Subject: Inline helical gearbox for our carton conveyors

We build carton conveyors and need an inline helical gearbox, with the motor and output shaft on one axis. We would buy 5,000 a year and want to pay no more than 280 euros each.

The motor is an IEC 80 B14, four-pole, 7 Nm at 1,400 rpm, weighing about 12 kg. It has an 80 mm spigot, four M6 threads on a 100 mm circle and a 19 x 40 mm keyed shaft. We need 22 to 29 rpm at the output and at least 320 Nm. Our sprocket fits a 30 x 60 mm shaft end with an 8 mm key and an M10 centre thread. Its chain pulls sideways with up to 3,500 N at the middle of that shaft end.

The gearbox hangs on our machine plate, which has a 160 mm pad, a 110 mm register and four blind M10 threads on a 130 mm circle, at 45 degrees. There is room for 210 mm of width and height, and 360 mm from the shaft's end to the motor's face. A deck runs 90 mm below the shaft's centre. One fitter lifts the box, so it may weigh 15 kg at most with its oil.

It runs indoors at up to 40 °C, with a steady load and no cooling of its own. It should last 8,000 hours at full load. Oil on cartons is a complaint, so it must not leak.

Our fitters change motors with hand tools, and that must not mean draining the oil. They also want to check the oil and look at the gears with the box still on the machine. We may later change to another motor frame or machine plate, and would like to keep the same gearbox behind them.

---

**What the motor and the chain ask for**

The speed range means a ratio of 48 to 64. I aim near 55. The motor can then deliver 7 x 55 = 385 Nm before losses, and about 360 Nm if the train is 94% efficient. I size everything for 360 Nm, since the motor can produce it, and for a chain pull of 4,000 N.

**Three stages, folded above the axis**

Two stages would save a shaft. Even at 48 to 1, each would need a ratio of about 6.9. With a 15-tooth output pinion of module 1.75, the output wheel has 104 teeth and measures 104 x 1.75 / cos 15° = 188 mm at the pitch circle. The lay shaft would stand 108 mm off the axis, and the first wheel on it, just as large, would reach about 200 mm from the axis. With the pad's 80 mm on the other side, that doesn't fit into 210 mm. So there are three stages: 17:70, 16:55 and 15:58, which give 54.73 and 25.6 rpm.

The centre distances are 45.7, 47.2 and 66.1 mm. They form a triangle, so the two lay shafts sit on the same side of the main axis. Placed below it, they would take the case 103 mm down, through the deck. I put them above. The case then ends 77 mm below the axis, and the 160 mm output flange is the lowest point, at 80 mm.

The input and output shafts meet end to end, so both need a bearing inside the box. A cast middle wall carries the output shaft's inner bearing and one bearing of each lay shaft. A bolted-in bracket would do the same, but adds a joint to machine and align. The output wheel runs in front of the wall and the first two wheels behind it. Windows in the wall let the oil level out.

**Teeth mostly without grinding**

Working back from 360 Nm, the tangential tooth forces are 360 / 0.0525 = 6,850 N at the output mesh, 2,550 N at the second and 740 N at the first. The price decides the gear process. Wheels and pinions are 20MnCr5, hobbed and case hardened, and only the output pair's flanks are ground. Unground flanks are limited to about 1,275 MPa by my reckoning, so I buy strength with width. The output wheel is 42 mm wide, at an estimated 1,020 MPa. At 25 mm it would reach 1,020 x √(42/25) = 1,320 MPa, even with the load spread evenly. Uneven load takes the 42 mm pair past 1,275 MPa too, so it is ground (see the end).

Wheel and pinion on each lay shaft have the same hand, so their thrusts oppose. On the third shaft, 1,840 N less 930 N leaves 910 N.

**Bearings**

The chain pull puts 4,000 x 141 / 84 = 6.7 kN on the front output bearing, and the output mesh up to 3.5 kN more. A 6207, rated 25.5 kN, lasts (25.5 / 10.2)³ million turns, or about 10,000 hours at 25.6 rpm.

The third shaft's front bearing has only a 42 mm seat and takes about 4.4 kN from the output mesh alone. A 6004 ball bearing there would last (9.95 / 4.4)³ million turns, some 1,900 hours at 99 rpm. Taper rollers 32004 and 32005 go there, with a picked shim for their end play. The other shafts run on ball bearings.

**A motor that plugs in**

A jaw coupling between two shaft stubs is the usual answer. With a 30 mm stub and a 15 mm spider in front of the motor's shaft, the box would grow from 320 to about 390 mm, beyond the 360 allowed. So the input shaft is hollow and swallows the motor's shaft. A PA6-GF30 hub, moulded over a keyed steel sleeve, plugs into it with six lugs that have 0.2 mm of play on each side. The fitter needs no puller. The lip seal runs on the input shaft, not on the motor's, and the first pinion's pressed shank closes the hollow shaft, so the oil stays in when the motor comes off.

The motor flange and output flange are separate, each on a spigot. A smaller motor frame or a new machine plate changes a flange, and perhaps the hub, but not the box.

The machine plate's threads are blind, so its bolts come from the gearbox side. Behind the flange's 8 mm plate there are 26 mm to the case. An M10 x 25 bolt is 31.4 mm long with its head and couldn't enter a closed hole from behind. The flange therefore has four slots open at the rim, and the bolts slide in sideways, as the case stands 34 mm from the machine's face.

**Castings for 5,000 a year**

Grey iron would make each casting about 2.6 times as heavy for the same walls, which works against one-man lifting. Sand-cast aluminium needs more machining. At this volume, dies for A380 pay back, and they serve the price. Housing, input cover, lid and both flanges are die cast, with 0.5 mm of stock on machined faces. The process asks for draft, ribs and cored bosses instead of solid lumps; the housing's walls are about 4.5 mm.

The cover carries the input bearings and the rear bearing of the second shaft, so two 6 mm dowels, 185 mm apart, place it before eight M8 screws clamp it.

Shafts are turned and ground: C45 for the input, 42CrMo4 for the output. In the 26 mm circle left beside the output keyway, 360 Nm gives 104 MPa in torsion. The chain pull, 25 mm away, adds 58 MPa in bending, for 190 MPa combined, where the tempered steel yields at about 650. The rotating bending, tripled for the keyway's notch, is 174 MPa, against a fatigue limit of about 450.

Bearings, seals, keys, rings, screws, dowels and plugs are bought. The card gaskets are cut to the joint faces.

**Getting the gears in**

The lid's opening lets the output wheel into its chamber, and later serves for inspection.

1. Press the 6206 and the front taper cup into the housing, and set the spacer against the 6206. Lower the heated output wheel through the top and lay it aside while the third shaft comes in from the rear.
2. Slide the wheel into mesh, press in the rear taper cup and push the output shaft through the wheel from the front. Add its bearing, ring and seal, then the third shaft's shim and ring.
3. Build the second shaft on the bench, and put it in together with the heated second wheel, which slides onto the third shaft and is held there by a ring.
4. Fit dowels, gasket and cover. Turn the input shaft into mesh from the motor side, then add its ring, seal and coupling.
5. Fit both flanges, the lid, the drain plug and the roof plug. Fill with 1.8 litres of oil through the level hole, then fit the level plug and the breather.

**Check against the brief**

- Speed: met, 25.6 rpm within 22 to 29.
- Torque, 320 Nm: to be tested. It needs 84% efficiency; I expect 94%.
- Side load, 3,500 N: to be tested. The shaft and its front bearing are worked out for 4,000 N, the castings aren't. They have to be before release, with the 12 kg motor hanging on them.
- Motor, shaft end and machine plate: met, to the sizes given: an 80 mm recess with four holes on 100 mm, a 30 x 60 mm end with an 8 mm key and M10 thread, a 110 mm spigot with four slots on 130 mm.
- Space: met. 190 mm wide, 190 high with the breather (210 allowed), 320 long (360), 80 below the axis (90).
- Mass: met, 11.9 kg. Even if the whole 1.6 kg of oil came on top, it would be 13.5 kg of the 15 allowed.
- Life, 8,000 hours: to be tested. The ground output teeth have 1,500 / 1,360, or a tenth, in hand (see below). The weakest bearing, the second shaft's 6302, is estimated at 9,500 hours.
- Heat at 40 °C: to be tested. Losses are 1,026 − 964 = 62 W if the 94% holds, shed by the bare case. The submerged 55 mm seal and the churned oil may add to them, so the oil's temperature must be worked out with both.
- Leaks: not met once a seal wears, otherwise to be tested. The oil stands about 37 mm above the axis to reach the lay shafts' bearings, so both lip seals are submerged. A worn seal will drip. Both must be renewed, with the oil drained, before they wear out; an endurance run has to set the interval.
- Motor change without draining: met by the layout; the pressed shank's tightness belongs to the leak test. A ring spanner reaches the motor's four M6 screws.
- Oil check and a look at the gears: met for the oil and all three wheels. The level plug is on the side and the lid shows the output mesh, but the middle wall hides the other two. So a plugged 21 mm hole in the roof stands over the gap between the two wheels there. It shows about 5 mm of the first wheel's teeth and 8 mm of the second's, all the way round as they turn. The two pinions behind the wall stay out of sight; whether their wheels are enough is still to be asked of the buyer.
- Other motors and plates: partly met. Another plate or a smaller motor needs only new flanges and a new hub. A keyed 24 mm motor shaft doesn't fit, as the hollow shaft narrows to 28.8 mm. Such a motor needs a longer flange and a hub that keep its shaft in the wide mouth, which ends 17 mm from the motor's face: with a 50 mm shaft, 320 + 50 − 17 = 353 mm. Four-pole motors of that size give up to about 10 Nm, or 10 x 54.73 x 0.94 = 514 Nm at the output, so their drive must limit it to 360 Nm.
- Price: not costed, which must be done against the 280 euros before the dies are ordered. Unground flanks in the first two stages, die castings and standard bearings serve it.

The output teeth have the least in hand of those I have estimated. The second mesh's peaks, with its wheel overhung, still need a sum against 1,275 MPa. Shafts and bearings give under load, so the pinions are crowned by 0.006, 0.012 and 0.02 mm. I still estimate peaks of 1,360 MPa at the output mesh, above the 1,275 I allow unground flanks, which would mean some pitting over the life. So the output pinion and wheel are ground after hardening, which lifts the limit to about 1,500 MPa and costs money. The pinion's 14 mm run-out takes only a small grinding wheel, about 50 mm across. The tenth left above 1,360 MPa rests on estimates, so the lead must be measured on the first pieces and the contact pattern checked under full load. The train doesn't lock itself, so a sloping conveyor needs a brake motor.

The model that follows still lacks the longer flange, which doesn't hold up its release. The seals' interval does, and so do the price and the open sums and tests above.

design.py (build123d, millimetres) builds the pieces and their assembly, and ends with product, the parts list, where each made piece names the folder of its shop programs. Its other words: bodies: what moves as one, the first standing still; joins: how the copies of a body hold; joints: a tree, each at 0 in the pose drawn; flexible: thin and springy; stops: copies that meet at the end of a range; couples: gears, screws, belts and cables; order: each copy with the way it comes from, and how far; show: about six seconds of the product at work; stands: false if it is held, hung or bolted down; mounted: what a wall, door or bench holds; comes_out: pulls right out; yearly: how many are made in a year; spec: the ratings, loads, sizes and flows of such a product; fills: oil, gas, sand, potting or vacuum in a vessel, not drawn; tolerances: datums, sizes and fits that matter, by piece. Part 1 of 2:

FILE: design.py
"""Three-stage inline helical gearbox: 54.7 to 1, 360 Nm, IEC 80 B14 input, 160 mm output flange.

Pieces are drawn with x across, y up and z along the shafts, from the output flange's face toward the motor.
"""
from collections import namedtuple
from functools import cache
from math import acos, atan2, copysign, cos, degrees, hypot, pi, radians, sin, sqrt, tan

from build123d import *


Gear = namedtuple("Gear", "teeth module helix shift width")  # helix: + is right-handed
Wheel = namedtuple("Wheel", "gear bore hub_d hub_from hub_to key web", defaults=[0])  # the hub's ends count from the middle of the teeth
Key = namedtuple("Key", "width height length in_shaft in_hub")  # DIN 6885 A
Bearing = namedtuple("Bearing", "bore outside width cup", defaults=[0])  # cup: the width of a taper roller bearing's outer ring
Ring = namedtuple("Ring", "seat groove thick slot band taper", defaults=[0.25])  # DIN 471 on shafts, DIN 472 in bores
Screw = namedtuple("Screw", "d pitch length head_d head_h socket clear")
Shaft = namedtuple("Shaft", "start steps grooves keys")  # steps (d, end), grooves (d, from, width), keys (key, d, middle)


def polar(radius, angle):
    return radius * cos(radians(angle)), radius * sin(radians(angle))


def both_sides(half):
    """A closed outline from its right half."""
    return [*half, *((-x, y) for x, y in reversed(half))]


def pitch_radius(gear):
    return gear.teeth * gear.module / cos(radians(gear.helix)) / 2


def tip_d(gear):
    return round(2 * (pitch_radius(gear) + gear.module * (1 + gear.shift)), 2)


def lead(gear):
    return 2 * pi * pitch_radius(gear) / tan(radians(gear.helix))


# Standard parts; the ball bearings are open, with C3 play
B6005, B6007, B6301, B6302 = Bearing(25, 47, 12), Bearing(35, 62, 14), Bearing(12, 37, 12), Bearing(15, 42, 13)
B6206, B6207 = Bearing(30, 62, 16), Bearing(35, 72, 17)
B32004, B32005, CUP_ANGLE, CAGE_ROOM = Bearing(20, 42, 15, 12), Bearing(25, 47, 15, 11.5), 14, 2  # taper rollers, ISO 355, set face to face
SHIM = Bearing(37, 47, 0.5)  # DIN 988, picked to leave the taper rollers 0.02 to 0.06 of end play
INPUT_SEAL, OUTPUT_SEAL = Bearing(55, 65, 8), Bearing(35, 72, 10)  # DIN 3760
RING_18, RING_24, RING_35 = Ring(18, 17, 1.2, 1.3, 2.4), Ring(24, 22.9, 1.2, 1.3, 3), Ring(35, 33, 1.5, 1.6, 3.9)
RING_47, RING_72 = Ring(47, 49.5, 1.75, 1.85, 4.4), Ring(72, 75, 2.5, 2.65, 6.4)
RING_62 = Ring(62, 63.2, 1.5, 1.6, 2.3, 0)  # narrow snap ring SB 62, which passes over the input shaft's bell
KEY_1, KEY_2, KEY_3, OUTPUT_KEY = Key(6, 6, 14, 3.5, 2.8), Key(8, 7, 22, 4, 3.3), Key(10, 8, 36, 5, 3.3), Key(8, 7, 50, 4, 3.3)
COVER_SCREW, LID_SCREW = Screw(8, 1.25, 30, 13, 8, 6, 9), Screw(6, 1, 16, 10.5, 3.3, 4, 6.6)
MOTOR_FLANGE_SCREW, OUTPUT_FLANGE_SCREW = Screw(6, 1, 20, 10, 6, 5, 6.6), Screw(10, 1.5, 25, 16, 10, 8, 11)
DOWEL_D, DOWEL_LENGTH, DOWEL_IN, DOWEL_HOLE = 6, 24, 10, 15  # the dowels lead the cover before its bore meets the lay shaft's bearing
G18, G14, G12 = (9.73, 0.907), (13.16, 1.337), (20.96, 1.814)  # ISO 228 pipe threads: diameter, pitch
PLUG_LENGTH, BREATHER_LENGTH = 10, 8  # of their threads

# Allowances
STOCK, DRAFT, POCKET_DRAFT, BLEND = 0.5, 1, 3, 0.8
FIRM, TIGHT = 0.02, 0.04  # interference on the diameter, for small and large ground seats
K5, SNUG, H7 = 0.007, 0.012, 0.012  # journals; bearing bores and keyways, tight; bearing bores, free
SLIP, EASY = 0.03, 0.08  # the motor's shaft and spigot (F7, H8) and the dowels in the cover; the spigots of both flanges
DOWEL_POSITION = 0.025  # the zone for each dowel hole, which is reamed in one set-up with the lay shafts' bores
END_FLOAT = 0.3  # one bore of each pair of ball bearings is so much deeper, so that no tolerance pinches them
EDGE, LEAD_IN, RELIEF, RELIEF_DEPTH = 0.5, 1, 2, 0.2  # chamfers, plain and for seals; grinding reliefs at shoulders
GASKET, GASKET_SET = 0.5, 0.45  # as cut, as clamped
MARK = 0.3  # depth of the ejector pins' marks

# Gear train
PRESSURE_ANGLE, BACKLASH, SHIFT, HOB_RUN_OUT = 20, 0.07, 0.3, 14
# The first two stages' faces are wide enough for flanks that are hardened and not ground; the third stage's flanks are ground, for peaks of 1360 MPa
PINION_1, WHEEL_1 = Gear(17, 1, 18, SHIFT, 14), Wheel(Gear(70, 1, -18, -SHIFT, 12), 18, 30, -9, 8, KEY_1)
PINION_2, WHEEL_2 = Gear(16, 1.25, -20, SHIFT, 26), Wheel(Gear(55, 1.25, 20, -SHIFT, 22), 24, 38, -14, 11, KEY_2)
PINION_3, WHEEL_3 = Gear(15, 1.75, 15, SHIFT, 45), Wheel(Gear(58, 1.75, -15, -SHIFT, 42), 36, 56, -21, 21, KEY_3, web=16)
RIM_D, WEB_DRAFT, WEB_BLEND = 86, 7, 3  # the output wheel is forged hollow between hub and rim
# Each pinion's flanks are so much crowned, the third's by grinding, and the second pinion's eased toward its front end for the overhung wheel's tilt; drawn straight
CROWN_1, CROWN_2, CROWN_3, LEAD_RELIEF = 0.006, 0.012, 0.02, 0.02
STAGES = [(PINION_1, WHEEL_1.gear), (PINION_2, WHEEL_2.gear), (PINION_3, WHEEL_3.gear)]
CENTRES_1, CENTRES_2, CENTRES_3 = (pitch_radius(pinion) + pitch_radius(wheel) for pinion, wheel in STAGES)
THIRD_ANGLE = 50
SECOND_ANGLE = THIRD_ANGLE + degrees(acos((CENTRES_1**2 + CENTRES_3**2 - CENTRES_2**2) / (2 * CENTRES_1 * CENTRES_3)))
MAIN_AXIS, SECOND_AXIS, THIRD_AXIS = (0, 0), polar(CENTRES_1, SECOND_ANGLE), polar(CENTRES_3, THIRD_ANGLE)

# Stations along z
NOSE_AT, PAD_AT, FRONT_AT, BOX_END, COVER_AT = 4, 16, 34, 121, 196
JOINT_AT = COVER_AT - GASKET_SET
MESH_3_AT, MESH_2_AT, MESH_1_AT = 77, 149, 171
B6207_AT, B6206_AT, B32004_AT, B32005_AT, B6302_AT, B6301_AT = 18.5, 103, 39.5, 116, 123, 182
B6005_AT, B6007_AT = 182, 213
B6005_FLOOR, B6301_FLOOR, B6206_FLOOR = B6005_AT - END_FLOAT, B6301_AT + B6301.width + END_FLOAT, B6206_AT + B6206.width + END_FLOAT
SHIM_AT = B32005_AT + B32005.width
RING_47_AT, RING_62_AT = SHIM_AT + SHIM.width, B6007_AT + B6007.width

# Outline of the joint between housing and cover
CASE_TOP, CASE_BOTTOM, CASE_HALF, TOP_HALF, CORNER_Y = 103, -77, 95, 67, 75
KNEE, ANKLE, SHOULDER_Y, LAND = (94, -19), (61.5, -62), -27, 5.5
DIAGONAL = (KNEE[0] - ANKLE[0]) / (KNEE[1] - ANKLE[1])
ROOF_Y, ROOF_HALF, SIDE_X, SIDE_Y, FLOOR_Y, FLOOR_HALF = 93, 62, 86, 6, -66.5, 52  # the screws stand on the housing's walls
COVER_SCREWS = [(0, ROOF_Y), *both_sides([(ROOF_HALF, ROOF_Y), (SIDE_X, SIDE_Y), (FLOOR_HALF, FLOOR_Y)]), (0, FLOOR_Y)]
DOWELS, BOSS_R, SCREW_BOSS, DOWEL_BOSS = [(-SIDE_X, 55), (SIDE_X, -13)], 7.5, 24, 12

# Housing
BOX_HALF, BOX_FOOT, LID_Y, WALL = 75.5, 73, 81.5, 4.5
FOOT_HALF, FOOT_Y = 77, -70.5
NOSE_D, FRONT_FLOOR, OUTPUT_BOSS_D = 86, 47.5, 20
OUTPUT_SCREWS = [polar(62, angle) for angle in (-25, 25, 90, 155, 205)]
FRONT_RIBS = [((side * 61, -31.5), (side * 32, -60.5)) for side in (1, -1)] + [(MAIN_AXIS, OUTPUT_SCREWS[k]) for k in (0, 3, 4)]
BREATHER_AT, BREATHER_BOSS_D = (-12, 101.5, 178), 17
BREATHER_PORT = Location(BREATHER_AT, (-90, 0, 0))
TUB, SHELL = (69.5, LID_Y + STOCK, 4), (SIDE_X, ROOF_Y, SIDE_X - ROOF_HALF)  # round the output wheel and round the rear stages: side, top, bevel
HOOD = [(80, 39), (40, 39), (22, 60)]  # lower edge of the front face
SHELL_AT, JOINT_FLANGE, LID_FLANGE, CAST_JOINT = 133, 8.5, 5, JOINT_AT + STOCK
WELL_FROM, BORE_END, LOWER_WALL, UPPER_WALL, RING_END, WELL_DRAFT = 51, 55, 103, 116, 136, 0.8  # the middle wall steps back above the axis
LID_ROWS, LID_BOSS, LID_BOSS_HOLLOW = (43, 111), (12, 21), (38, 59, 63)
# Screws along the long edges: x, z, and the wall that the boss joins; the front ones straddle the upper flange screw
LID_MIDDLES = [*((x, LID_ROWS[0], FRONT_AT + WALL) for x in (-20, 20)), (0, LID_ROWS[1], UPPER_WALL)]
LID_SCREWS = [*((x, z) for x in (-69, 69) for z in LID_ROWS), *((x, z) for x, z, wall in LID_MIDDLES)]
OIL_WINDOWS, AIR_WINDOW, WINDOW_D, SHOULDER_HOLE = both_sides([(24, -50.5)]), (-45, 55), 20, 44
OIL_GROOVE = (22, 12)  # leads oil behind the blind taper roller bearing, on its unloaded side: diameter, offset
BREATHER_TAP, BREATHER_DEPTH, VENT_D, VENT = 10.5, 12, 5, (BREATHER_AT[0], 93.5)  # the port is blind against thrown oil, and breathes sideways, through the joint face
PORT_BOSS_D, PORT_BOSS, LEVEL_Y, OIL = 22, 5.5, 44, 1.8  # so many litres reach the level hole, and cover the lay shafts' lowest balls and rollers
SIGHT_PORT, SIGHT_BOSS_D = Location((22, BREATHER_AT[1], 161), (-90, 0, 0)), 30  # over the gap between the first two wheels, to show the teeth of both
LEVEL_PORT, DRAIN_PORT = Location((-SIDE_X - PORT_BOSS, LEVEL_Y, 155), (0, -90, 0)), Location((-26, FLOOR_Y - PORT_BOSS, 165), (90, 0, 0))

# Input cover, from its joint face
COVER_BASE, COVER_FACE, POCKET_FLOOR, RIB_TOP = 13, 20, 11, 17
CROWN_BEVEL, STEP_Y, STEP_BEVEL, NOTCH_R = 6.5, -41.5, 4.5, 10
NOTCH_WAYS = [(90, 90), (25, 90), (0, 0), None, None, (180, 180), (90, 155), None]  # each screw's notch opens between two directions
TOP_POCKET, TOP_RIB = [(49, 55.5), (49, 89), (17.5, 89), (5, 76.5)], [(2, 50), (2, 81)]
SIDE_POCKET_X, SIDE_POCKET_Y = (52.5, 73), (-28, 55.5)
SIDE_RIBS = [(14, 4, RIB_TOP), (-19, 10, POCKET_FLOOR + 2)]  # y, width, top
COVER_MARKS = [*((x, y, POCKET_FLOOR, 6.5) for x, y in both_sides([(40, 83), (62.5, 48)])), (-29.5, 73, POCKET_FLOOR, 22),
               *((x, y, COVER_BASE, 8) for x, y in both_sides([(34, -65)]))]  # x, y, z, diameter
SPOT_D, SCREW_SEAT = 16, COVER_BASE - STOCK
HUB_PAD_D, HUB_PAD_TOP, FLANGE_SEAT, COVER_NOSE, COVER_SPIGOT, LOBE_D = 112, 21, 46, 49, 77, 13
CEILING, CROWN_CEILING, PAD_CEILING = 7.5, 14.5, 15.5
LOBE_CORE_R, LOBE_CORE_TOPS = (37.5, 44), (31, 26)  # the lobes are hollowed under their threads, and higher where they join the neck
MIDDLE_HOLLOW = [(73, -36.5), (88, -16.5), (88, -8), (77, -8), (77, -26.5), (71.5, -32), (48.5, -32), (48.5, 51.5)]
SIDE_HOLLOWS = [[(77, 20), (88, 20), (88.5, 72.5), (76.5, 84.5), (64, 78.5), (53, 81), (53, 59.5), (77, 59.5)], [(14, 92.5), (48, 92.5), (48, 97), (14, 97)]]
LIP_HOLE, LIP = 40, 3  # behind the inner input bearing
SEAL_FLOOR, BORE_STEP = 34.5, B6007_AT - COVER_AT
HOOK_D, HOOK_AT = 5, (0, 29.9, RING_62_AT - COVER_AT)  # a notch lets a hook behind the snap ring

# Motor flange, IEC 80 B14, from its back face
MOTOR_FLANGE_D, MOTOR_RECESS_D, MOTOR_RECESS, MOTOR_CIRCLE, MOTOR_HOLE = 120, 80, 4, 100, 6.6
MOTOR_FLANGE_LENGTH, MOTOR_PLATE, NECK_R, SPANNER_ROOM = 18, 7.5, 43, 16.5
MOTOR_HOLES = [polar(MOTOR_CIRCLE / 2, angle) for angle in range(45, 360, 90)]
MOTOR_SCREWS = [polar(45, angle) for angle in range(30, 360, 60)]
MOTOR_POCKET_R, MOTOR_POCKET_DEPTH, MOTOR_RIB, MOTOR_MARKS = (45, 55), 2, 4.5, (52, 128, 190, 232, 308, 350)
MOTOR_COUNTERBORE, MOTOR_SCREW_SEAT = 11, MOTOR_FLANGE_LENGTH - MOTOR_RECESS - MOTOR_FLANGE_SCREW.head_h  # the heads lie under the motor's flange
MOTOR_PAD_D, MOTOR_PAD_AT = 17, MOTOR_SCREW_SEAT - 1.5  # under the heads of the motor's screws
MOTOR_AT, MOTOR_BACK = COVER_AT + FLANGE_SEAT + MOTOR_FLANGE_LENGTH, MOTOR_FLANGE_LENGTH - MOTOR_PLATE

# Output flange, from its mounting face; its slots take M10 x 25 hexagon bolts with washers, slid in from the rim
OUTPUT_FLANGE_D, OUTPUT_SPIGOT_D, OUTPUT_SPIGOT, OUTPUT_CIRCLE, OUTPUT_SLOT = 160, 110, 3.5, 130, 12
OUTPUT_PLATE, OUTPUT_GROOVE_R, OUTPUT_GROOVE_AT, BOLT_ROOM = 8, (50, 54.5), 3.5, 24
MOUTH_D, MOUTH_END, MOUTH_CHAMFER = 92, 7, 1.5
OUTPUT_POCKET_R, OUTPUT_POCKET_ANGLES, OUTPUT_POCKET_SPAN, OUTPUT_POCKET_DEPTH = (56.5, 74.5), (68, 112, 248, 292), 15, 3.5
OUTPUT_COUNTERBORE, OUTPUT_SCREW_SEAT = 17.5, OUTPUT_FLANGE_SCREW.head_h + 1

# Lid, from its joint face
LID_HEIGHT, LID_LIP, LID_SEAT, LID_RECESS_D = 10.5, 2, 4, 13
LID_WALL, LID_LAND = 3.5, 5.5
LID_LENGTH, LID_MIDDLE = BOX_END - FRONT_AT - 1, (BOX_END + FRONT_AT - 1) / 2
NAMEPLATE = (70, 30, 0.5)

# Plug-in coupling: a polyamide hub moulded over a keyed steel sleeve, from the floor of the input shaft's mouth; it stays behind the motor's spigot
MOTOR_SHAFT_D, MOTOR_KEY = 19, Key(6, 6, 32, 3.5, 2.8)  # IEC 80: 19 x 40
HUB_AT, HUB_FACE, HUB_D, SKIRT_D, SKIRT, HUB_CAP, MOUTH, BELL_BORE = MOTOR_AT - 17, 13, 38, 46, 3, 3, 4, 48
# Six lugs drive the shaft, and float in its slots by more than the motor can stand off centre
PLUG_D, PLUG_END, LUGS, LUGS_D, SLOT, FLOAT, MOULD_DRAFT = 34, 12, 6, 41, 6, 0.2, 0.5
SLEEVE_D, SLEEVE_FROM, TAIL_D, TAIL_END = 32, 1.5, 28, 25
SOCKET_FLOOR = HUB_AT - PLUG_END - 0.5
SHANK_D, SHANK_LENGTH, KNURL_D, KNURL_LENGTH = 14, 15, 12, 7  # the first pinion's ground shank centres and seals, its knurled tip drives

# Shafts, in stations
OUTPUT_D, OUTPUT_LENGTH, CENTRE_SCREW = 30, 60, Screw(10, 1.5, 20, 13, 0, 0, 0)  # IEC shaft end, DIN 332 centre hole
TRACK_D, CENTRE_HOLE = OUTPUT_SEAL.bore - 0.05, 4  # the bearing passes freely over the seal's track; the teeth are hobbed and the seats ground between the same centres
CHAMFERS = {**dict.fromkeys((12, 14, 15, 18, 20, 24, 25, 28, 32, 36, 44, 55), EDGE), 30: 2, 35: 1}  # by diameter
SPACER = Bearing(B6206.bore, 40, B6206_AT - MESH_3_AT - WHEEL_3.hub_to)
CONE_SPACER = Bearing(B32005.bore, 30, MESH_2_AT + WHEEL_2.hub_from - SHIM_AT)


def relief(d, shoulder, side):
    """The groove at a shoulder, for a ground seat that lies on that side of it."""
    return d - 2 * RELIEF_DEPTH, shoulder - RELIEF * (side < 0), RELIEF


def teeth_step(gear, middle):
    return tip_d(gear), middle + gear.width / 2


COLLAR_FROM, COLLAR_TO, SEAT_END = B6207_AT + B6207.width, MESH_3_AT + WHEEL_3.hub_from, B6206_AT - SPACER.width - 1
OUTPUT_SHAFT = Shaft(
    -OUTPUT_LENGTH,
    [(OUTPUT_D + K5, 0), (TRACK_D, B6207_AT), (B6207.bore + K5, COLLAR_FROM), (44, COLLAR_TO), (WHEEL_3.bore + TIGHT, SEAT_END), (B6206.bore + K5, B6206_AT + B6206.width)],
    [relief(OUTPUT_D, 0, -1), relief(B6207.bore, B6207_AT, -1), relief(B6207.bore, COLLAR_FROM, -1), relief(WHEEL_3.bore, COLLAR_TO, 1), relief(B6206.bore, SEAT_END, 1)],
    [(OUTPUT_KEY, OUTPUT_D, -OUTPUT_LENGTH / 2), (KEY_3, WHEEL_3.bore, MESH_3_AT)])
RING_24_AT, RING_18_AT, JOURNAL_END = MESH_2_AT + WHEEL_2.hub_to, MESH_1_AT + WHEEL_1.hub_to, SHIM_AT + CONE_SPACER.width - 1
THIRD_SHAFT = Shaft(
    B32004_AT,
    [(B32004.bore + K5, B32004_AT + B32004.width), teeth_step(PINION_3, MESH_3_AT), (31, B32005_AT), (B32005.bore + K5, JOURNAL_END), (WHEEL_2.bore + FIRM, RING_24_AT + 3)],
    [relief(B32004.bore, B32004_AT + B32004.width, -1), (23.5, MESH_3_AT + PINION_3.width / 2, HOB_RUN_OUT), relief(B32005.bore, B32005_AT, 1),
     relief(WHEEL_2.bore, JOURNAL_END, 1), (RING_24.groove, RING_24_AT, RING_24.slot)],
    [(KEY_2, WHEEL_2.bore, RING_24_AT - 12.5)])
SECOND_SHAFT = Shaft(
    B6302_AT,
    [(B6302.bore + K5, B6302_AT + B6302.width), teeth_step(PINION_2, MESH_2_AT), (WHEEL_1.bore + FIRM, B6301_AT), (B6301.bore + K5, B6301_AT + B6301.width)],
    [relief(B6302.bore, B6302_AT + B6302.width, -1), relief(WHEEL_1.bore, MESH_1_AT + WHEEL_1.hub_from, 1), (RING_18.groove, RING_18_AT, RING_18.slot),
     relief(B6301.bore, B6301_AT, 1)],
    [(KEY_1, WHEEL_1.bore, RING_18_AT - 7.5)])
INPUT_END = B6005_AT - 1
SHANK_END = INPUT_END + SHANK_LENGTH
INPUT_SHAFT = Shaft(  # the pinion's shank swells the inner journal to its fit
    INPUT_END,
    [(B6005.bore, B6005_AT + B6005.width), (30.6, B6007_AT - 5), (B6007.bore + K5, B6007_AT + B6007.width), (42, B6007_AT + B6007.width + 1),
     (INPUT_SEAL.bore, HUB_AT + MOUTH)],
    [relief(B6005.bore, B6005_AT + B6005.width, -1), (RING_35.groove, B6007_AT - RING_35.slot, RING_35.slot), relief(B6007.bore, B6007_AT + B6007.width, -1)],
    [])
FIRST_PINION = Shaft(
    MESH_1_AT - PINION_1.width / 2,
    [teeth_step(PINION_1, MESH_1_AT), (16, INPUT_END), (SHANK_D + FIRM, SHANK_END), (KNURL_D + TIGHT, SHANK_END + KNURL_LENGTH)],
    [relief(SHANK_D, INPUT_END, 1), relief(KNURL_D, SHANK_END, 1)], [])
COUPLING_SLEEVE = Shaft(-TAIL_END, [(TAIL_D, SLEEVE_FROM), (SLEEVE_D, HUB_FACE - HUB_CAP)], [], [])  # its head is knurled; drawn plain


# ---------------------------------------------------------------- features that several pieces share
def turned(points):
    """The solid of an (r, z) outline about z."""
    with BuildPart() as part:
        with BuildSketch(Plane.XZ):
            Polygon(*points, align=None)
        revolve(axis=Axis.Z)
    return part.part


def tube(bore, outside, z0, z1):
    return turned([(bore / 2, z0), (outside / 2, z0), (outside / 2, z1), (bore / 2, z1)])


def cone(d, z0, z1, angle=DRAFT):
    """A cast boss or core pin, d across at z0, that narrows toward z1."""
    return turned([(0, z0), (d / 2, z0), (d / 2 - abs(z1 - z0) * tan(radians(angle)), z1), (0, z1)])


def blind_hole(d, depth, core, drilled):
    """Down from z = 0: d wide to depth, then the drill's own size and its point."""
    step = [(d / 2, -depth), (core / 2, -depth)] if core < d else []
    return turned([(0, 1), (d / 2, 1), *step, (core / 2, -drilled), (0, -drilled - 0.3 * core)])


def thread_depths(screw, grip):
    """How deep a blind hole is tapped and drilled for a screw that first passes through grip."""
    tapped = round(screw.length - grip + 1.5 * screw.pitch + 0.5)
    return tapped, tapped + 2 * screw.pitch


def tapped_hole(screw, grip):
    tapped, drilled = thread_depths(screw, grip)
    return blind_hole(screw.d, tapped, round(screw.d - screw.pitch, 1), drilled)


def core_pin(screw, grip):
    """Cores the tapped hole, from the cast face down."""
    return cone(screw.d - screw.pitch - STOCK, STOCK, -thread_depths(screw, grip)[1])


def seat_d(bearing):
    """Aluminium grows more than the outer ring, so its bore is a little tight."""
    return bearing.outside - SNUG


def free_seat_d(bearing):
    """The bearings of the input and second shafts slide in by hand, so that no press loads their balls and the fitter feels the teeth mesh."""
    return bearing.outside + H7


def lead_in(part, mouth, way, size=LEAD_IN):
    """The chamfer of a seal's or a bearing's bore, which runs that way along z from its mouth."""
    return cone(part.outside + 2 * size, mouth, mouth + way * size, 45)


def seat_core(bearing, start, mouth, floor, angle=DRAFT):
    """The core of a bearing's seat. It comes in wider from start, and leaves a lead-in at the mouth."""
    way, wide, r = copysign(1, floor - mouth), bearing.outside / 2 + 0.8, (bearing.outside - STOCK) / 2
    throat = mouth + way * 1.5 * LEAD_IN
    return turned([(0, start), (wide, start), (wide, mouth), (r, throat), (r - abs(floor - throat) * tan(radians(angle)), floor), (0, floor)])


def ring_groove(ring, at):
    return tube(0, ring.groove, at, at + ring.slot)


def rounded(points, radius):
    with BuildSketch() as sketch:
        Polygon(*points, align=None)
        fillet(sketch.vertices(), radius)
    return sketch.sketch


def sector(radii, middle, span, corner, rib=0):
    """A pocket between two radii, span degrees wide, less half a rib at each end."""
    with BuildSketch() as sketch:
        Circle(radii[1])
        Circle(radii[0], mode=Mode.SUBTRACT)
        tip = Vector(polar(rib / 2 / sin(radians(span / 2)), middle))
        Polygon(tip, *(tip + Vector(polar(3 * radii[1], middle + k * span / 2)) for k in (-1, 0, 1)), align=None, mode=Mode.INTERSECT)
        fillet(sketch.vertices(), corner)
    return sketch.sketch


def sunk(sketch, z0, z1, angle=POCKET_DRAFT, blend=BLEND):
    """The sketch at z0, drawn to z1, narrowing by its draft angle and rounded at that end."""
    with BuildPart() as part:
        with BuildSketch(Plane.XY.offset(z0)):
            add(sketch)
        extrude(amount=z1 - z0)
        draft(part.faces().filter_by(Plane.XY, reverse=True), Plane.XY.offset(z0), angle if z1 > z0 else -angle)
        if blend:
            fillet(part.edges().group_by(Axis.Z)[-(z1 > z0)], blend)
    return part.part


def rib(start, end, width):
    with BuildSketch() as sketch:
        SlotCenterPoint((Vector(start) + Vector(end)) / 2, end, width)
    return sketch.sketch


def lofted(sections):
    """Straight from each (z, outline) to the next."""
    with BuildPart() as part:
        for z, outline in sections:
            with BuildSketch(Plane.XY.offset(z)):
                Polygon(*outline, align=None)
        loft(ruled=True)
    return part.part


# ---------------------------------------------------------------- housing
def case_outline(shoulders=False):
    knee = [(KNEE[0] - (KNEE[1] - SHOULDER_Y) * DIAGONAL, SHOULDER_Y), (KNEE[0], SHOULDER_Y)] if shoulders else [KNEE]
    return both_sides([(ANKLE[0] - 0.5, CASE_BOTTOM), ANKLE, *knee, (CASE_HALF, CORNER_Y), (TOP_HALF, CASE_TOP)])


def body_outline(side, top, bevel, inset=0):
    foot, floor, side, top, bevel = FLOOR_HALF - inset / 2, FLOOR_Y + inset, side - inset, top - inset, bevel - 0.6 * inset
    return both_sides([(foot, floor), (side, floor + (side - foot) / DIAGONAL), (side, top - bevel), (side - bevel, top)])


def side_recess():
    """In z and y: between the front plates and the lid's flange, round the lid screws' bosses."""
    (width, depth), (front, rear), flange = LID_BOSS, LID_ROWS, LID_Y - LID_FLANGE
    boss, shelf = LID_Y - depth, HOOD[0][1] + WALL
    return rounded([(FRONT_AT + WALL, shelf), (FRONT_AT + WALL, boss), (front + width / 2, boss), (front + width / 2, flange),
                    (rear - width / 2, flange), (rear - width / 2, boss), (rear + width / 2, boss), (rear + width / 2, flange),
                    (SHELL_AT + 5, flange), (SHELL_AT + 5, CASE_BOTTOM), (FRONT_FLOOR + WALL, CASE_BOTTOM), (FRONT_FLOOR + WALL, shelf)], 2)


def wheel_room(wall=0):
    """The bulge round the second wheel: its inside, or its outside with the wall."""
    r, z = tip_d(WHEEL_2.gear) / 2 + 3 + wall, RING_END - wall / 2
    return turned([(0, z - 11), (r - 17, z - 11), (r, z), (r + 0.7 * (not wall), CAST_JOINT), (0, CAST_JOINT)])


@cache
def housing_outside():
    with BuildPart() as part:
        with BuildSketch(Plane.XY.offset(FRONT_AT)):
            Polygon(*both_sides([(BOX_FOOT, FLOOR_Y), (BOX_HALF, LID_Y + STOCK)]), align=None)
        extrude(amount=SHELL_AT - FRONT_AT)
        fillet(part.faces().sort_by(Axis.Z)[0].edges().filter_by(Axis.X, reverse=True), 2.5)
        recess = Plane((BOX_HALF, 0, 0), (0, 0, 1), (-1, 0, 0)) * sunk(side_recess(), 0, BOX_HALF - FLOOR_HALF + 1, 1.5)
        add([recess, recess.mirror(Plane.YZ)], mode=Mode.SUBTRACT)
        add(lofted([(z, body_outline(*size)) for z, size in ((FRONT_AT, TUB), (BOX_END, TUB), (SHELL_AT, SHELL), (CAST_JOINT, SHELL))]))
        with Locations(THIRD_AXIS):
            add(wheel_room(WALL))
        with BuildPart():  # the joint flange with the feet, which thins toward its rim
            with BuildSketch(Plane.XY.offset(CAST_JOINT)):
                add([rounded(case_outline(), 2.5), rounded(both_sides([(FOOT_HALF, FOOT_Y), (FOOT_HALF, SHOULDER_Y)]), 2)])
            extrude(amount=-JOINT_FLANGE)
            add(turned([(0, CAST_JOINT - JOINT_FLANGE - 1), (130, CAST_JOINT - JOINT_FLANGE + 2.5), (130, CAST_JOINT), (0, CAST_JOINT)]), mode=Mode.INTERSECT)
        for places, length in (COVER_SCREWS, SCREW_BOSS), ([*DOWELS, VENT], DOWEL_BOSS):
            with Locations(*[Location((x, y, CAST_JOINT), degrees(atan2(-y, -x)) + 10) for x, y in places]):
                add(turned([(0, 0), (BOSS_R, 0), (BOSS_R, -length), (BOSS_R / 4, -length - 5), (0, -length - 5)]))
        with Locations(BREATHER_PORT):
            add(cone(BREATHER_BOSS_D + 1, ROOF_Y - BREATHER_AT[1], STOCK, 2))
        with Locations(LEVEL_PORT, DRAIN_PORT):
            add(cone(PORT_BOSS_D, -PORT_BOSS, 0, 10))
            add(cone(G14[0] - 2.5, 0, -PORT_BOSS, POCKET_DRAFT), mode=Mode.SUBTRACT)
        with Locations(SIGHT_PORT):
            add(cone(SIGHT_BOSS_D, -PLUG_LENGTH, 0, POCKET_DRAFT))
            add(cone(G12[0] - 3, 0, -PLUG_LENGTH, POCKET_DRAFT), mode=Mode.SUBTRACT)
        add(sunk(rounded(both_sides([(HOOD[0][0], CASE_BOTTOM), *HOOD]), 2), FRONT_AT, FRONT_FLOOR, 2), mode=Mode.SUBTRACT)
        with BuildSketch(Plane.XZ.offset(-FLOOR_Y)):  # the front foot stands level with the rear ones
            with Locations((0, FRONT_FLOOR + WALL / 2)):
                Rectangle(2 * BOX_FOOT, WALL)
        extrude(amount=FLOOR_Y - FOOT_Y, taper=POCKET_DRAFT)
        add(cone(NOSE_D + 2.3 * STOCK, FRONT_FLOOR, NOSE_AT - STOCK, 0.5))
        add([Pos(THIRD_AXIS) * cone(B32004.outside + 8, FRONT_FLOOR, FRONT_AT) - cone(NOSE_D + 5, FRONT_AT, FRONT_FLOOR),  # no knife edge of die steel beside the nose
             sunk(rib(MAIN_AXIS, THIRD_AXIS, 18), FRONT_FLOOR, FRONT_AT, DRAFT, 0)])
        with Locations(*OUTPUT_SCREWS):
            add(cone(OUTPUT_BOSS_D, FRONT_FLOOR, PAD_AT - STOCK))
        for start, end in FRONT_RIBS:
            add(sunk(rib(start, end, WALL + 1), FRONT_FLOOR, FRONT_AT, 2))
    return part.part


@cache
def front_cores():
    """The output bores and the flange screws' holes."""
    with BuildPart() as part:
        add([cone(B6207.outside - STOCK, NOSE_AT - STOCK, BORE_END, 0.6), seat_core(B6206, WELL_FROM, LOWER_WALL - 1, B6206_FLOOR - STOCK),
             cone(B6206.outside - 9, B6206_FLOOR - 1, B6206_FLOOR + STOCK, 10), cone(SHOULDER_HOLE - STOCK, B6206_FLOOR, B6302_AT)])
        with Locations(*OUTPUT_TAPS):
            add(cone(OUTPUT_FLANGE_SCREW.d - 2, STOCK, PAD_AT - FRONT_FLOOR))
    return part.part


@cache
def rear_cores():
    """The rear chamber, the lay shafts' bores, the oil and air windows and the joint's holes."""
    back = UPPER_WALL + WALL
    with BuildPart() as part:
        add(lofted([(z, body_outline(*size, wall)) for z, size, wall in (
            (back, TUB, 5.1), (BOX_END + 2, TUB, 5), (SHELL_AT + 2, SHELL, 4.8), (CAST_JOINT, SHELL, 4))]))
        add(sunk(rounded([(x, min(y, -WALL)) for x, y in body_outline(*TUB, 5.1) if y < TUB[1] - 5.5], 2), back, LOWER_WALL + WALL - 1, 1.5))
        with Locations(THIRD_AXIS):
            add(wheel_room())
        for x, y in *COVER_SCREWS, *DOWELS, VENT:  # the roof's bosses stand over the oil, and are slimmer to clear the wheels
            with Locations((x, y)):
                add(cone(2 * BOSS_R - 2 * (y == ROOF_Y), CAST_JOINT, LOWER_WALL, -WELL_DRAFT), mode=Mode.SUBTRACT)
        for axis, seated, end in (MAIN_AXIS, B6206, B6302_AT), (SECOND_AXIS, B6302, RING_END), (THIRD_AXIS, B32005, RING_END):
            with Locations(axis):
                add(cone(seated.outside + 2 * WALL, LOWER_WALL, end), mode=Mode.SUBTRACT)
        with Locations(THIRD_AXIS):
            add([seat_core(B32005, RING_END + 1, RING_END, UPPER_WALL - 1, 0.6), seat_core(B32004, UPPER_WALL, WELL_FROM + 0.7, B32004_AT + STOCK, 0.6),
                 cone(B32004.outside - 4, B32004_AT + 1, B32004_AT - CAGE_ROOM, 10)])
            with Locations(polar(-OIL_GROOVE[1], THIRD_ANGLE)):
                add([tube(0, OIL_GROOVE[0], WELL_FROM + 1, UPPER_WALL), cone(OIL_GROOVE[0], WELL_FROM + 1, B32004_AT - CAGE_ROOM)])
        with Locations(SECOND_AXIS):
            add([seat_core(B6302, RING_END + 1, RING_END, B6302_AT + STOCK), cone(B6302.outside - 6, B6302_AT + 1, B6302_AT - 1, 10)])
        for y, z in zip(LID_BOSS_HOLLOW[1:], (LOWER_WALL + WALL, UPPER_WALL)):  # hollows the rear lid screw's boss, less deep beside its thread
            add(sunk(rib((0, LID_BOSS_HOLLOW[0]), (0, y), WALL), B6302_AT + 1, z, POCKET_DRAFT))
        with Locations(VENT):
            add(cone(VENT_D, CAST_JOINT, BREATHER_AT[2], 1.5))
        for places, z in (OIL_WINDOWS, LOWER_WALL - 1), ([AIR_WINDOW], UPPER_WALL):
            with Locations(*places):
                add(cone(WINDOW_D, z + WALL + 1, z - 2, POCKET_DRAFT))
        with Locations(*COVER_TAPS):
            add(core_pin(COVER_SCREW, SCREW_SEAT))
        with Locations(*DOWELS):
            add(cone(DOWEL_D - 1, CAST_JOINT, JOINT_AT - DOWEL_IN - 2))
    return part.part


@cache
def top_cores():
    """The output wheel's well, with the rooms behind the front face and over the inner bearing; the holes in the top."""
    top, half = LID_Y + STOCK, TUB[0] - 4
    hood = [(x + 2, y + WALL) for x, y in HOOD]
    rooms = [(WELL_FROM, LOWER_WALL, body_outline(BOX_HALF, CASE_TOP, 4, WALL), []),
             (FRONT_AT + WALL, WELL_FROM + 10, both_sides([(hood[0][0], top), *hood]), [(THIRD_AXIS, B32004.outside), (OUTPUT_SCREWS[2], OUTPUT_FLANGE_SCREW.d)]),
             (LOWER_WALL - 10, UPPER_WALL, both_sides([(BOX_HALF, 0), (BOX_HALF, top)]), [(MAIN_AXIS, B6206.outside)])]
    with BuildPart() as part:
        for z0, z1, floor, bores in rooms:
            with BuildPart():
                with BuildSketch(Plane.XZ.offset(-top)):
                    with Locations((0, (z0 + z1) / 2)):
                        RectangleRounded(2 * half, z1 - z0, 3)
                extrude(amount=top - FLOOR_Y, taper=WELL_DRAFT)
                with BuildSketch():
                    Polygon(*floor, align=None)
                    for centre, d in bores:
                        with Locations(centre):
                            Circle(d / 2 + WALL, mode=Mode.SUBTRACT)
                extrude(amount=BOX_END, mode=Mode.INTERSECT)
        with Locations(*LID_TAPS[:4]):
            add(cone(LID_BOSS[0] + 3, -top, STOCK), mode=Mode.SUBTRACT)
        for place, (x, z, wall) in zip(LID_TAPS[4:], LID_MIDDLES):
            with Locations(place):
                add(sunk(rib((0, 0), (0, z - wall), LID_BOSS[0] + 2), -top, STOCK, WELL_DRAFT, 0), mode=Mode.SUBTRACT)
        with Locations(*LID_TAPS):
            add(core_pin(LID_SCREW, LID_SEAT))
        with Locations(BREATHER_PORT):
            add(cone(G18[0] - 1.5, STOCK, -BREATHER_LENGTH))
    return part.part


OUTPUT_TAPS = [Location((x, y, PAD_AT), (180, 0, 0)) for x, y in OUTPUT_SCREWS]
COVER_TAPS, LID_TAPS = [(x, y, JOINT_AT) for x, y in COVER_SCREWS], [Location((x, LID_Y, z), (-90, 0, 0)) for x, z in LID_SCREWS]


def housing_casting():
    return housing_outside() - front_cores() - rear_cores() - top_cores()


def make_housing():
    with BuildPart() as part:
        add(housing_casting())
        split(bisect_by=Plane.XY.offset(NOSE_AT), keep=Keep.TOP)
        split(bisect_by=Plane.XY.offset(JOINT_AT), keep=Keep.BOTTOM)
        with Locations((0, LID_Y, 0)):
            Box(3 * BOX_HALF, 20, BOX_END, align=(Align.CENTER, Align.MIN, Align.MIN), mode=Mode.SUBTRACT)
        add([tube(NOSE_D - EASY, OUTPUT_FLANGE_D, 0, PAD_AT), tube(0, seat_d(B6207), 0, BORE_END), lead_in(OUTPUT_SEAL, NOSE_AT, 1),
             ring_groove(RING_72, B6207_AT - RING_72.slot), tube(0, seat_d(B6206), B6206_AT - 4, B6206_FLOOR),
             tube(0, SHOULDER_HOLE, B6206_AT, B6302_AT + END_FLOAT)], mode=Mode.SUBTRACT)
        with Locations(THIRD_AXIS):
            add([tube(0, seat_d(B32004), B32004_AT, MESH_3_AT), tube(0, seat_d(B32005), UPPER_WALL - 2, MESH_2_AT), ring_groove(RING_47, RING_47_AT)], mode=Mode.SUBTRACT)
        with Locations(SECOND_AXIS):
            add(tube(0, free_seat_d(B6302), B6302_AT, MESH_2_AT), mode=Mode.SUBTRACT)
        for places, screw, grip in (OUTPUT_TAPS, OUTPUT_FLANGE_SCREW, PAD_AT - OUTPUT_SCREW_SEAT), (COVER_TAPS, COVER_SCREW, SCREW_SEAT), (LID_TAPS, LID_SCREW, LID_SEAT):
            with Locations(*places):
                add(tapped_hole(screw, grip), mode=Mode.SUBTRACT)
        with Locations(*[(x, y, JOINT_AT) for x, y in DOWELS]):
            add(blind_hole(DOWEL_D, 0, DOWEL_D, DOWEL_IN + 2), mode=Mode.SUBTRACT)
        with Locations(BREATHER_PORT):
            add([tube(0, G18[0], -BREATHER_TAP, 0), tube(0, round(G18[0] - G18[1], 1), -BREATHER_DEPTH, 0), tube(0, BREATHER_BOSS_D + 2, 0, 2)], mode=Mode.SUBTRACT)
        with Locations(LEVEL_PORT, DRAIN_PORT):
            add(tube(0, G14[0], -PLUG_LENGTH - 3, 1), mode=Mode.SUBTRACT)
        with Locations(SIGHT_PORT):
            add(tube(0, G12[0], -PLUG_LENGTH - 5, 1), mode=Mode.SUBTRACT)
    return part.part


# ---------------------------------------------------------------- input cover
def crown_outline(inset, step):
    side = KNEE[0] - inset
    return both_sides([(KNEE[0] - (KNEE[1] - step) * DIAGONAL - 0.8 * inset, step), (side, KNEE[1] + 0.25 * inset),
                       (CASE_HALF - inset, CORNER_Y - 0.4 * inset), (TOP_HALF - 0.4 * inset, CASE_TOP - inset)])


def notch(x, y, *ways):
    """The room round a screw's head, open to the rim between two directions."""
    with BuildSketch() as sketch:
        with BuildLine():
            ends = [Vector(x, y) + Vector(polar(NOTCH_R, way + turn)) for way, turn in zip(ways, (-90, 90))]
            ThreePointArc(ends[0], Vector(x, y) - Vector(polar(NOTCH_R, sum(ways) / 2)), ends[1])
            Polyline(ends[0], ends[0] + Vector(polar(25, ways[0])), ends[1] + Vector(polar(25, ways[1])), ends[1])
        make_face()
    return sketch.sketch


def cover_mouth():
    """The inner edge of the joint face."""
    with BuildSketch() as sketch:
        Polygon(*case_outline(), align=None)
        offset(amount=-LAND, kind=Kind.INTERSECTION)
        fillet(sketch.vertices(), 3)
    return sketch.sketch


def lobed(radius, lobe_d):
    """A neck with a lobe round each screw of the motor flange."""
    with BuildSketch() as sketch:
        Circle(radius)
        with Locations(*MOTOR_SCREWS):
            Circle(lobe_d / 2)
        fillet(sketch.vertices().filter_by(lambda v: abs(hypot(v.X, v.Y) - radius) < 0.01 and abs(v.Y) > 0.01), 1)
    return sketch.sketch


@cache
def cover_casting():
    inner_end, lay_end = B6005_AT - LIP - COVER_AT, B6301_AT - COVER_AT
    hubs = [cone(B6007.outside + 2 * WALL, PAD_CEILING, BORE_STEP - WALL, 1.5), cone(B6005.outside + 2 * WALL + 1, PAD_CEILING, inner_end),
            Pos(SECOND_AXIS) * (cone(B6301.outside + 2 * WALL, PAD_CEILING, lay_end) - cone(B6301.outside - 4, lay_end, PAD_CEILING))]
    with BuildPart() as part:
        add([sunk(rounded(case_outline(shoulders=True), 2.5), -STOCK, COVER_BASE, 1.5, 0), *hubs])
        add(lofted([(COVER_BASE, crown_outline(0.8, STEP_Y)), (COVER_FACE, crown_outline(CROWN_BEVEL, STEP_Y + STEP_BEVEL))]))
        for place, ways in zip(COVER_SCREWS, NOTCH_WAYS):
            if ways:
                add(sunk(notch(*place, *ways), COVER_FACE, COVER_BASE, 5), mode=Mode.SUBTRACT)
        add(sunk(rounded(both_sides(TOP_POCKET), 2), COVER_FACE, POCKET_FLOOR, 5), mode=Mode.SUBTRACT)
        for side in 1, -1:
            (x0, x1), (y0, y1) = (side * x for x in SIDE_POCKET_X), SIDE_POCKET_Y
            add(sunk(rounded([(x0, y0), (x1, y0), (x1, y1), (x0, y1)], 2), COVER_FACE, POCKET_FLOOR, 5), mode=Mode.SUBTRACT)
        fillet(part.faces().sort_by(Axis.Z)[-1].edges(), BLEND)
        add(sunk(rounded(both_sides(TOP_RIB), 1.5), POCKET_FLOOR, RIB_TOP))
        for y, width, top in SIDE_RIBS:
            add(sunk(rounded(both_sides([(SIDE_POCKET_X[1] + 2, y - width / 2), (SIDE_POCKET_X[1] + 2, y + width / 2)]), 1.5), POCKET_FLOOR, top))
        add([cone(HUB_PAD_D + 1, POCKET_FLOOR, HUB_PAD_TOP, POCKET_DRAFT), sunk(lobed(COVER_SPIGOT / 2 + STOCK, LOBE_D), HUB_PAD_TOP, FLANGE_SEAT + STOCK, 0.5, 0),
             cone(COVER_SPIGOT + STOCK, FLANGE_SEAT, COVER_NOSE + STOCK)])
        for x, y, z, d in COVER_MARKS:
            with Locations((x, y, z)):
                Cylinder(d / 2, 2 * MARK, mode=Mode.SUBTRACT)
        # the inside
        with BuildPart(mode=Mode.SUBTRACT):
            add([sunk(cover_mouth(), -STOCK, CEILING), cone(HUB_PAD_D - 2 * LAND, CEILING, PAD_CEILING, POCKET_DRAFT)])
            for hollow in both_sides(MIDDLE_HOLLOW), *SIDE_HOLLOWS, *([(-x, y) for x, y in hollow] for hollow in SIDE_HOLLOWS):
                add(sunk(rounded(hollow, 1.5), CEILING - 1, CROWN_CEILING))
            for places, d in (COVER_SCREWS, 2 * BOSS_R + 1), (DOWELS, 2 * DOWEL_D + 1):
                with Locations(*places):
                    add(cone(d, CROWN_CEILING, -STOCK, 2), mode=Mode.SUBTRACT)
            add(hubs, mode=Mode.SUBTRACT)
        with Locations(SECOND_AXIS):
            add(seat_core(B6301, inner_end - 1, lay_end, lay_end + B6301.width - STOCK), mode=Mode.SUBTRACT)
        add([cone(INPUT_SEAL.outside - STOCK, COVER_NOSE + STOCK, SEAL_FLOOR + STOCK), cone(B6007.outside - STOCK, SEAL_FLOOR + 1, BORE_STEP + STOCK),
             cone(B6005.outside - STOCK, BORE_STEP + 1, inner_end + LIP + STOCK, WELL_DRAFT), cone(LIP_HOLE + 1, inner_end + LIP + 1, inner_end, POCKET_DRAFT)], mode=Mode.SUBTRACT)
        with Locations(*COVER_SCREWS):
            add([cone(COVER_SCREW.clear - STOCK, COVER_BASE, -STOCK, 1.5), cone(SPOT_D, COVER_BASE, SCREW_SEAT, 10)], mode=Mode.SUBTRACT)
        with Locations(*DOWELS):
            add(cone(DOWEL_D - 1, -STOCK, COVER_BASE), mode=Mode.SUBTRACT)
        with Locations(*[(x, y, FLANGE_SEAT) for x, y in MOTOR_SCREWS]):
            add(core_pin(MOTOR_FLANGE_SCREW, MOTOR_SCREW_SEAT), mode=Mode.SUBTRACT)
        with PolarLocations(LOBE_CORE_R[0], len(MOTOR_SCREWS), 30):
            add([cone(WALL, PAD_CEILING, LOBE_CORE_TOPS[0], 2),
                 sunk(rib((0, 0), (LOBE_CORE_R[1] - LOBE_CORE_R[0], 0), WALL + 1), BORE_STEP - WALL, LOBE_CORE_TOPS[1], 2, 0)], mode=Mode.SUBTRACT)
    return part.part


def make_input_cover():
    with BuildPart() as part:
        add(cover_casting())
        split(bisect_by=Plane.XY.offset(COVER_NOSE), keep=Keep.BOTTOM)
        add([tube(B6007.outside + 12, 300, -1, 0) - Pos(SECOND_AXIS) * tube(0, B6301.outside + 13, -1, 0),
             tube(COVER_SPIGOT - EASY, HUB_PAD_D, FLANGE_SEAT, COVER_NOSE), tube(0, INPUT_SEAL.outside, SEAL_FLOOR, COVER_NOSE), lead_in(INPUT_SEAL, COVER_NOSE, -1),
             tube(0, free_seat_d(B6007), BORE_STEP, COVER_NOSE), lead_in(B6007, SEAL_FLOOR, -1, EDGE), ring_groove(RING_62, RING_62_AT - COVER_AT),
             tube(0, free_seat_d(B6005), B6005_FLOOR - COVER_AT, COVER_NOSE), lead_in(B6005, BORE_STEP, -1, EDGE)], mode=Mode.SUBTRACT)
        with Locations(HOOK_AT):
            add(tube(0, HOOK_D, 0, INPUT_SEAL.width), mode=Mode.SUBTRACT)
        with Locations(SECOND_AXIS):
            add(tube(0, free_seat_d(B6301), B6301_AT - COVER_AT, B6301_FLOOR - COVER_AT), mode=Mode.SUBTRACT)
        with Locations(*COVER_SCREWS):
            Hole(COVER_SCREW.clear / 2)
        with Locations(*[Location((x, y, 0), (180, 0, 0)) for x, y in DOWELS]):
            add(blind_hole(DOWEL_D + SLIP, 0, DOWEL_D + SLIP, DOWEL_HOLE), mode=Mode.SUBTRACT)
        with Locations(*[(x, y, FLANGE_SEAT) for x, y in MOTOR_SCREWS]):
            add(tapped_hole(MOTOR_FLANGE_SCREW, MOTOR_SCREW_SEAT), mode=Mode.SUBTRACT)
    return part.part


# ---------------------------------------------------------------- flanges, lid, gaskets
@cache
def motor_flange_casting():
    face, back = MOTOR_FLANGE_LENGTH, MOTOR_BACK
    with BuildPart() as part:
        add([cone(MOTOR_FLANGE_D + 3 * STOCK, face + STOCK, back, 2), sunk(lobed(NECK_R, LOBE_D + 2), back, -STOCK, 2, 0)])
        with Locations(*MOTOR_HOLES):  # seats for the motor's screws, with room for a ring spanner
            add(cone(MOTOR_PAD_D, back, MOTOR_PAD_AT, POCKET_DRAFT))
            add([cone(SPANNER_ROOM, -STOCK, MOTOR_PAD_AT), cone(MOTOR_HOLE - STOCK, face, MOTOR_PAD_AT, 2)], mode=Mode.SUBTRACT)
        with Locations(*MOTOR_SCREWS):
            add(cone(MOTOR_FLANGE_SCREW.clear - STOCK, face + STOCK, -STOCK, 2), mode=Mode.SUBTRACT)
        add([cone(COVER_SPIGOT - STOCK, face + STOCK, -STOCK), cone(MOTOR_RECESS_D - STOCK, face + STOCK, face - MOTOR_RECESS + STOCK, POCKET_DRAFT)], mode=Mode.SUBTRACT)
        with PolarLocations(0, len(MOTOR_SCREWS)):
            add(sunk(sector(MOTOR_POCKET_R, 30, 60, 1.5, MOTOR_RIB), face + STOCK, face - MOTOR_POCKET_DEPTH, 10), mode=Mode.SUBTRACT)
        with Locations(*[(*polar(MOTOR_CIRCLE / 2, angle), face - MOTOR_POCKET_DEPTH) for angle in MOTOR_MARKS]):
            Cylinder(4, 2 * MARK, mode=Mode.SUBTRACT)
    return part.part


RECESS_R = (MOTOR_RECESS_D + SLIP) / 2
MOTOR_FLANGE_BORE = [(RECESS_R + EDGE, MOTOR_FLANGE_LENGTH), (RECESS_R, MOTOR_FLANGE_LENGTH - EDGE), (RECESS_R, MOTOR_FLANGE_LENGTH - MOTOR_RECESS),
                     (COVER_SPIGOT / 2, MOTOR_FLANGE_LENGTH - MOTOR_RECESS), (COVER_SPIGOT / 2, EDGE), (COVER_SPIGOT / 2 + EDGE, 0)]
MOTOR_FLANGE_RIM = [(MOTOR_FLANGE_D / 2 - EDGE, MOTOR_FLANGE_LENGTH), (MOTOR_FLANGE_D / 2, MOTOR_FLANGE_LENGTH - EDGE),
                    (MOTOR_FLANGE_D / 2, MOTOR_BACK + EDGE), (MOTOR_FLANGE_D / 2 - EDGE, MOTOR_BACK), (MOTOR_FLANGE_D / 2 - EDGE, 0)]

def make_motor_flange():
    with BuildPart() as part:
        add(motor_flange_casting())
        add(turned(MOTOR_FLANGE_BORE + MOTOR_FLANGE_RIM[::-1]), mode=Mode.INTERSECT)
        with Locations(*[(x, y, MOTOR_FLANGE_LENGTH) for x, y in MOTOR_SCREWS]):
            CounterBoreHole(MOTOR_FLANGE_SCREW.clear / 2, MOTOR_COUNTERBORE / 2, MOTOR_FLANGE_LENGTH - MOTOR_SCREW_SEAT)
        with Locations(*MOTOR_HOLES):
            Hole(MOTOR_HOLE / 2)
    return part.part


@cache
def output_flange_casting():
    (inner, outer), front, back = OUTPUT_GROOVE_R, -OUTPUT_SPIGOT - STOCK, PAD_AT + STOCK
    with BuildPart() as part:
        add([cone(OUTPUT_FLANGE_D + 3 * STOCK, -STOCK, OUTPUT_PLATE, 2), cone(OUTPUT_SPIGOT_D + 2 * STOCK, -STOCK, front, 2)])
        add(cone(2 * outer, OUTPUT_PLATE, OUTPUT_GROOVE_AT, 5), mode=Mode.SUBTRACT)
        add(cone(2 * inner, OUTPUT_GROOVE_AT, back, 12))
        with Locations(*OUTPUT_SCREWS):
            add(cone(OUTPUT_COUNTERBORE + 7.5, OUTPUT_GROOVE_AT, back, 4))
            add([cone(OUTPUT_COUNTERBORE - STOCK, front, OUTPUT_SCREW_SEAT - STOCK, 2), cone(OUTPUT_FLANGE_SCREW.clear - STOCK, MOUTH_END, back, 2)], mode=Mode.SUBTRACT)
        with PolarLocations(OUTPUT_CIRCLE / 2, 4, 45):  # for a ring spanner on the mounting bolts
            add(cone(BOLT_ROOM, OUTPUT_PLATE, back, -2), mode=Mode.SUBTRACT)
        add([cone(MOUTH_D - STOCK, front, MOUTH_END - STOCK, 2), cone(NOSE_D - STOCK, MOUTH_END - 1, back, 2)], mode=Mode.SUBTRACT)
        with BuildSketch(Plane.XY.offset(OUTPUT_PLATE)):
            with PolarLocations(OUTPUT_CIRCLE / 2 + 15, 4, 45):
                SlotCenterToCenter(30, OUTPUT_SLOT + 0.5)
        extrude(amount=-OUTPUT_PLATE - STOCK, taper=1.5, mode=Mode.SUBTRACT)
        for angle in OUTPUT_POCKET_ANGLES:
            add(sunk(sector(OUTPUT_POCKET_R, angle, OUTPUT_POCKET_SPAN, 2), -STOCK, OUTPUT_POCKET_DEPTH, 8), mode=Mode.SUBTRACT)
    return part.part


OUTPUT_FLANGE_BORE = [(MOUTH_D / 2 + MOUTH_CHAMFER, -OUTPUT_SPIGOT), (MOUTH_D / 2, MOUTH_CHAMFER - OUTPUT_SPIGOT), (MOUTH_D / 2, MOUTH_END), (NOSE_D / 2, MOUTH_END),
                      (NOSE_D / 2, PAD_AT - EDGE), (NOSE_D / 2 + EDGE, PAD_AT)]
OUTPUT_FLANGE_RIM = [(OUTPUT_SPIGOT_D / 2 - EDGE, -OUTPUT_SPIGOT), (OUTPUT_SPIGOT_D / 2, EDGE - OUTPUT_SPIGOT), (OUTPUT_SPIGOT_D / 2, 0),
                     (OUTPUT_FLANGE_D / 2 - EDGE, 0), (OUTPUT_FLANGE_D / 2, EDGE),
                     (OUTPUT_FLANGE_D / 2, OUTPUT_PLATE - EDGE), (OUTPUT_FLANGE_D / 2 - EDGE, OUTPUT_PLATE), (OUTPUT_FLANGE_D / 2 - EDGE, PAD_AT)]


def make_output_flange():
    with BuildPart() as part:
        add(output_flange_casting())
        add(turned(OUTPUT_FLANGE_BORE + OUTPUT_FLANGE_RIM[::-1]), mode=Mode.INTERSECT)
        with Locations(*[Location((x, y, -OUTPUT_SPIGOT), (180, 0, 0)) for x, y in OUTPUT_SCREWS]):
            CounterBoreHole(OUTPUT_FLANGE_SCREW.clear / 2, OUTPUT_COUNTERBORE / 2, OUTPUT_SCREW_SEAT + OUTPUT_SPIGOT)
    return part.part


LID_HOLES = [(x, LID_MIDDLE - z) for x, z in LID_SCREWS]
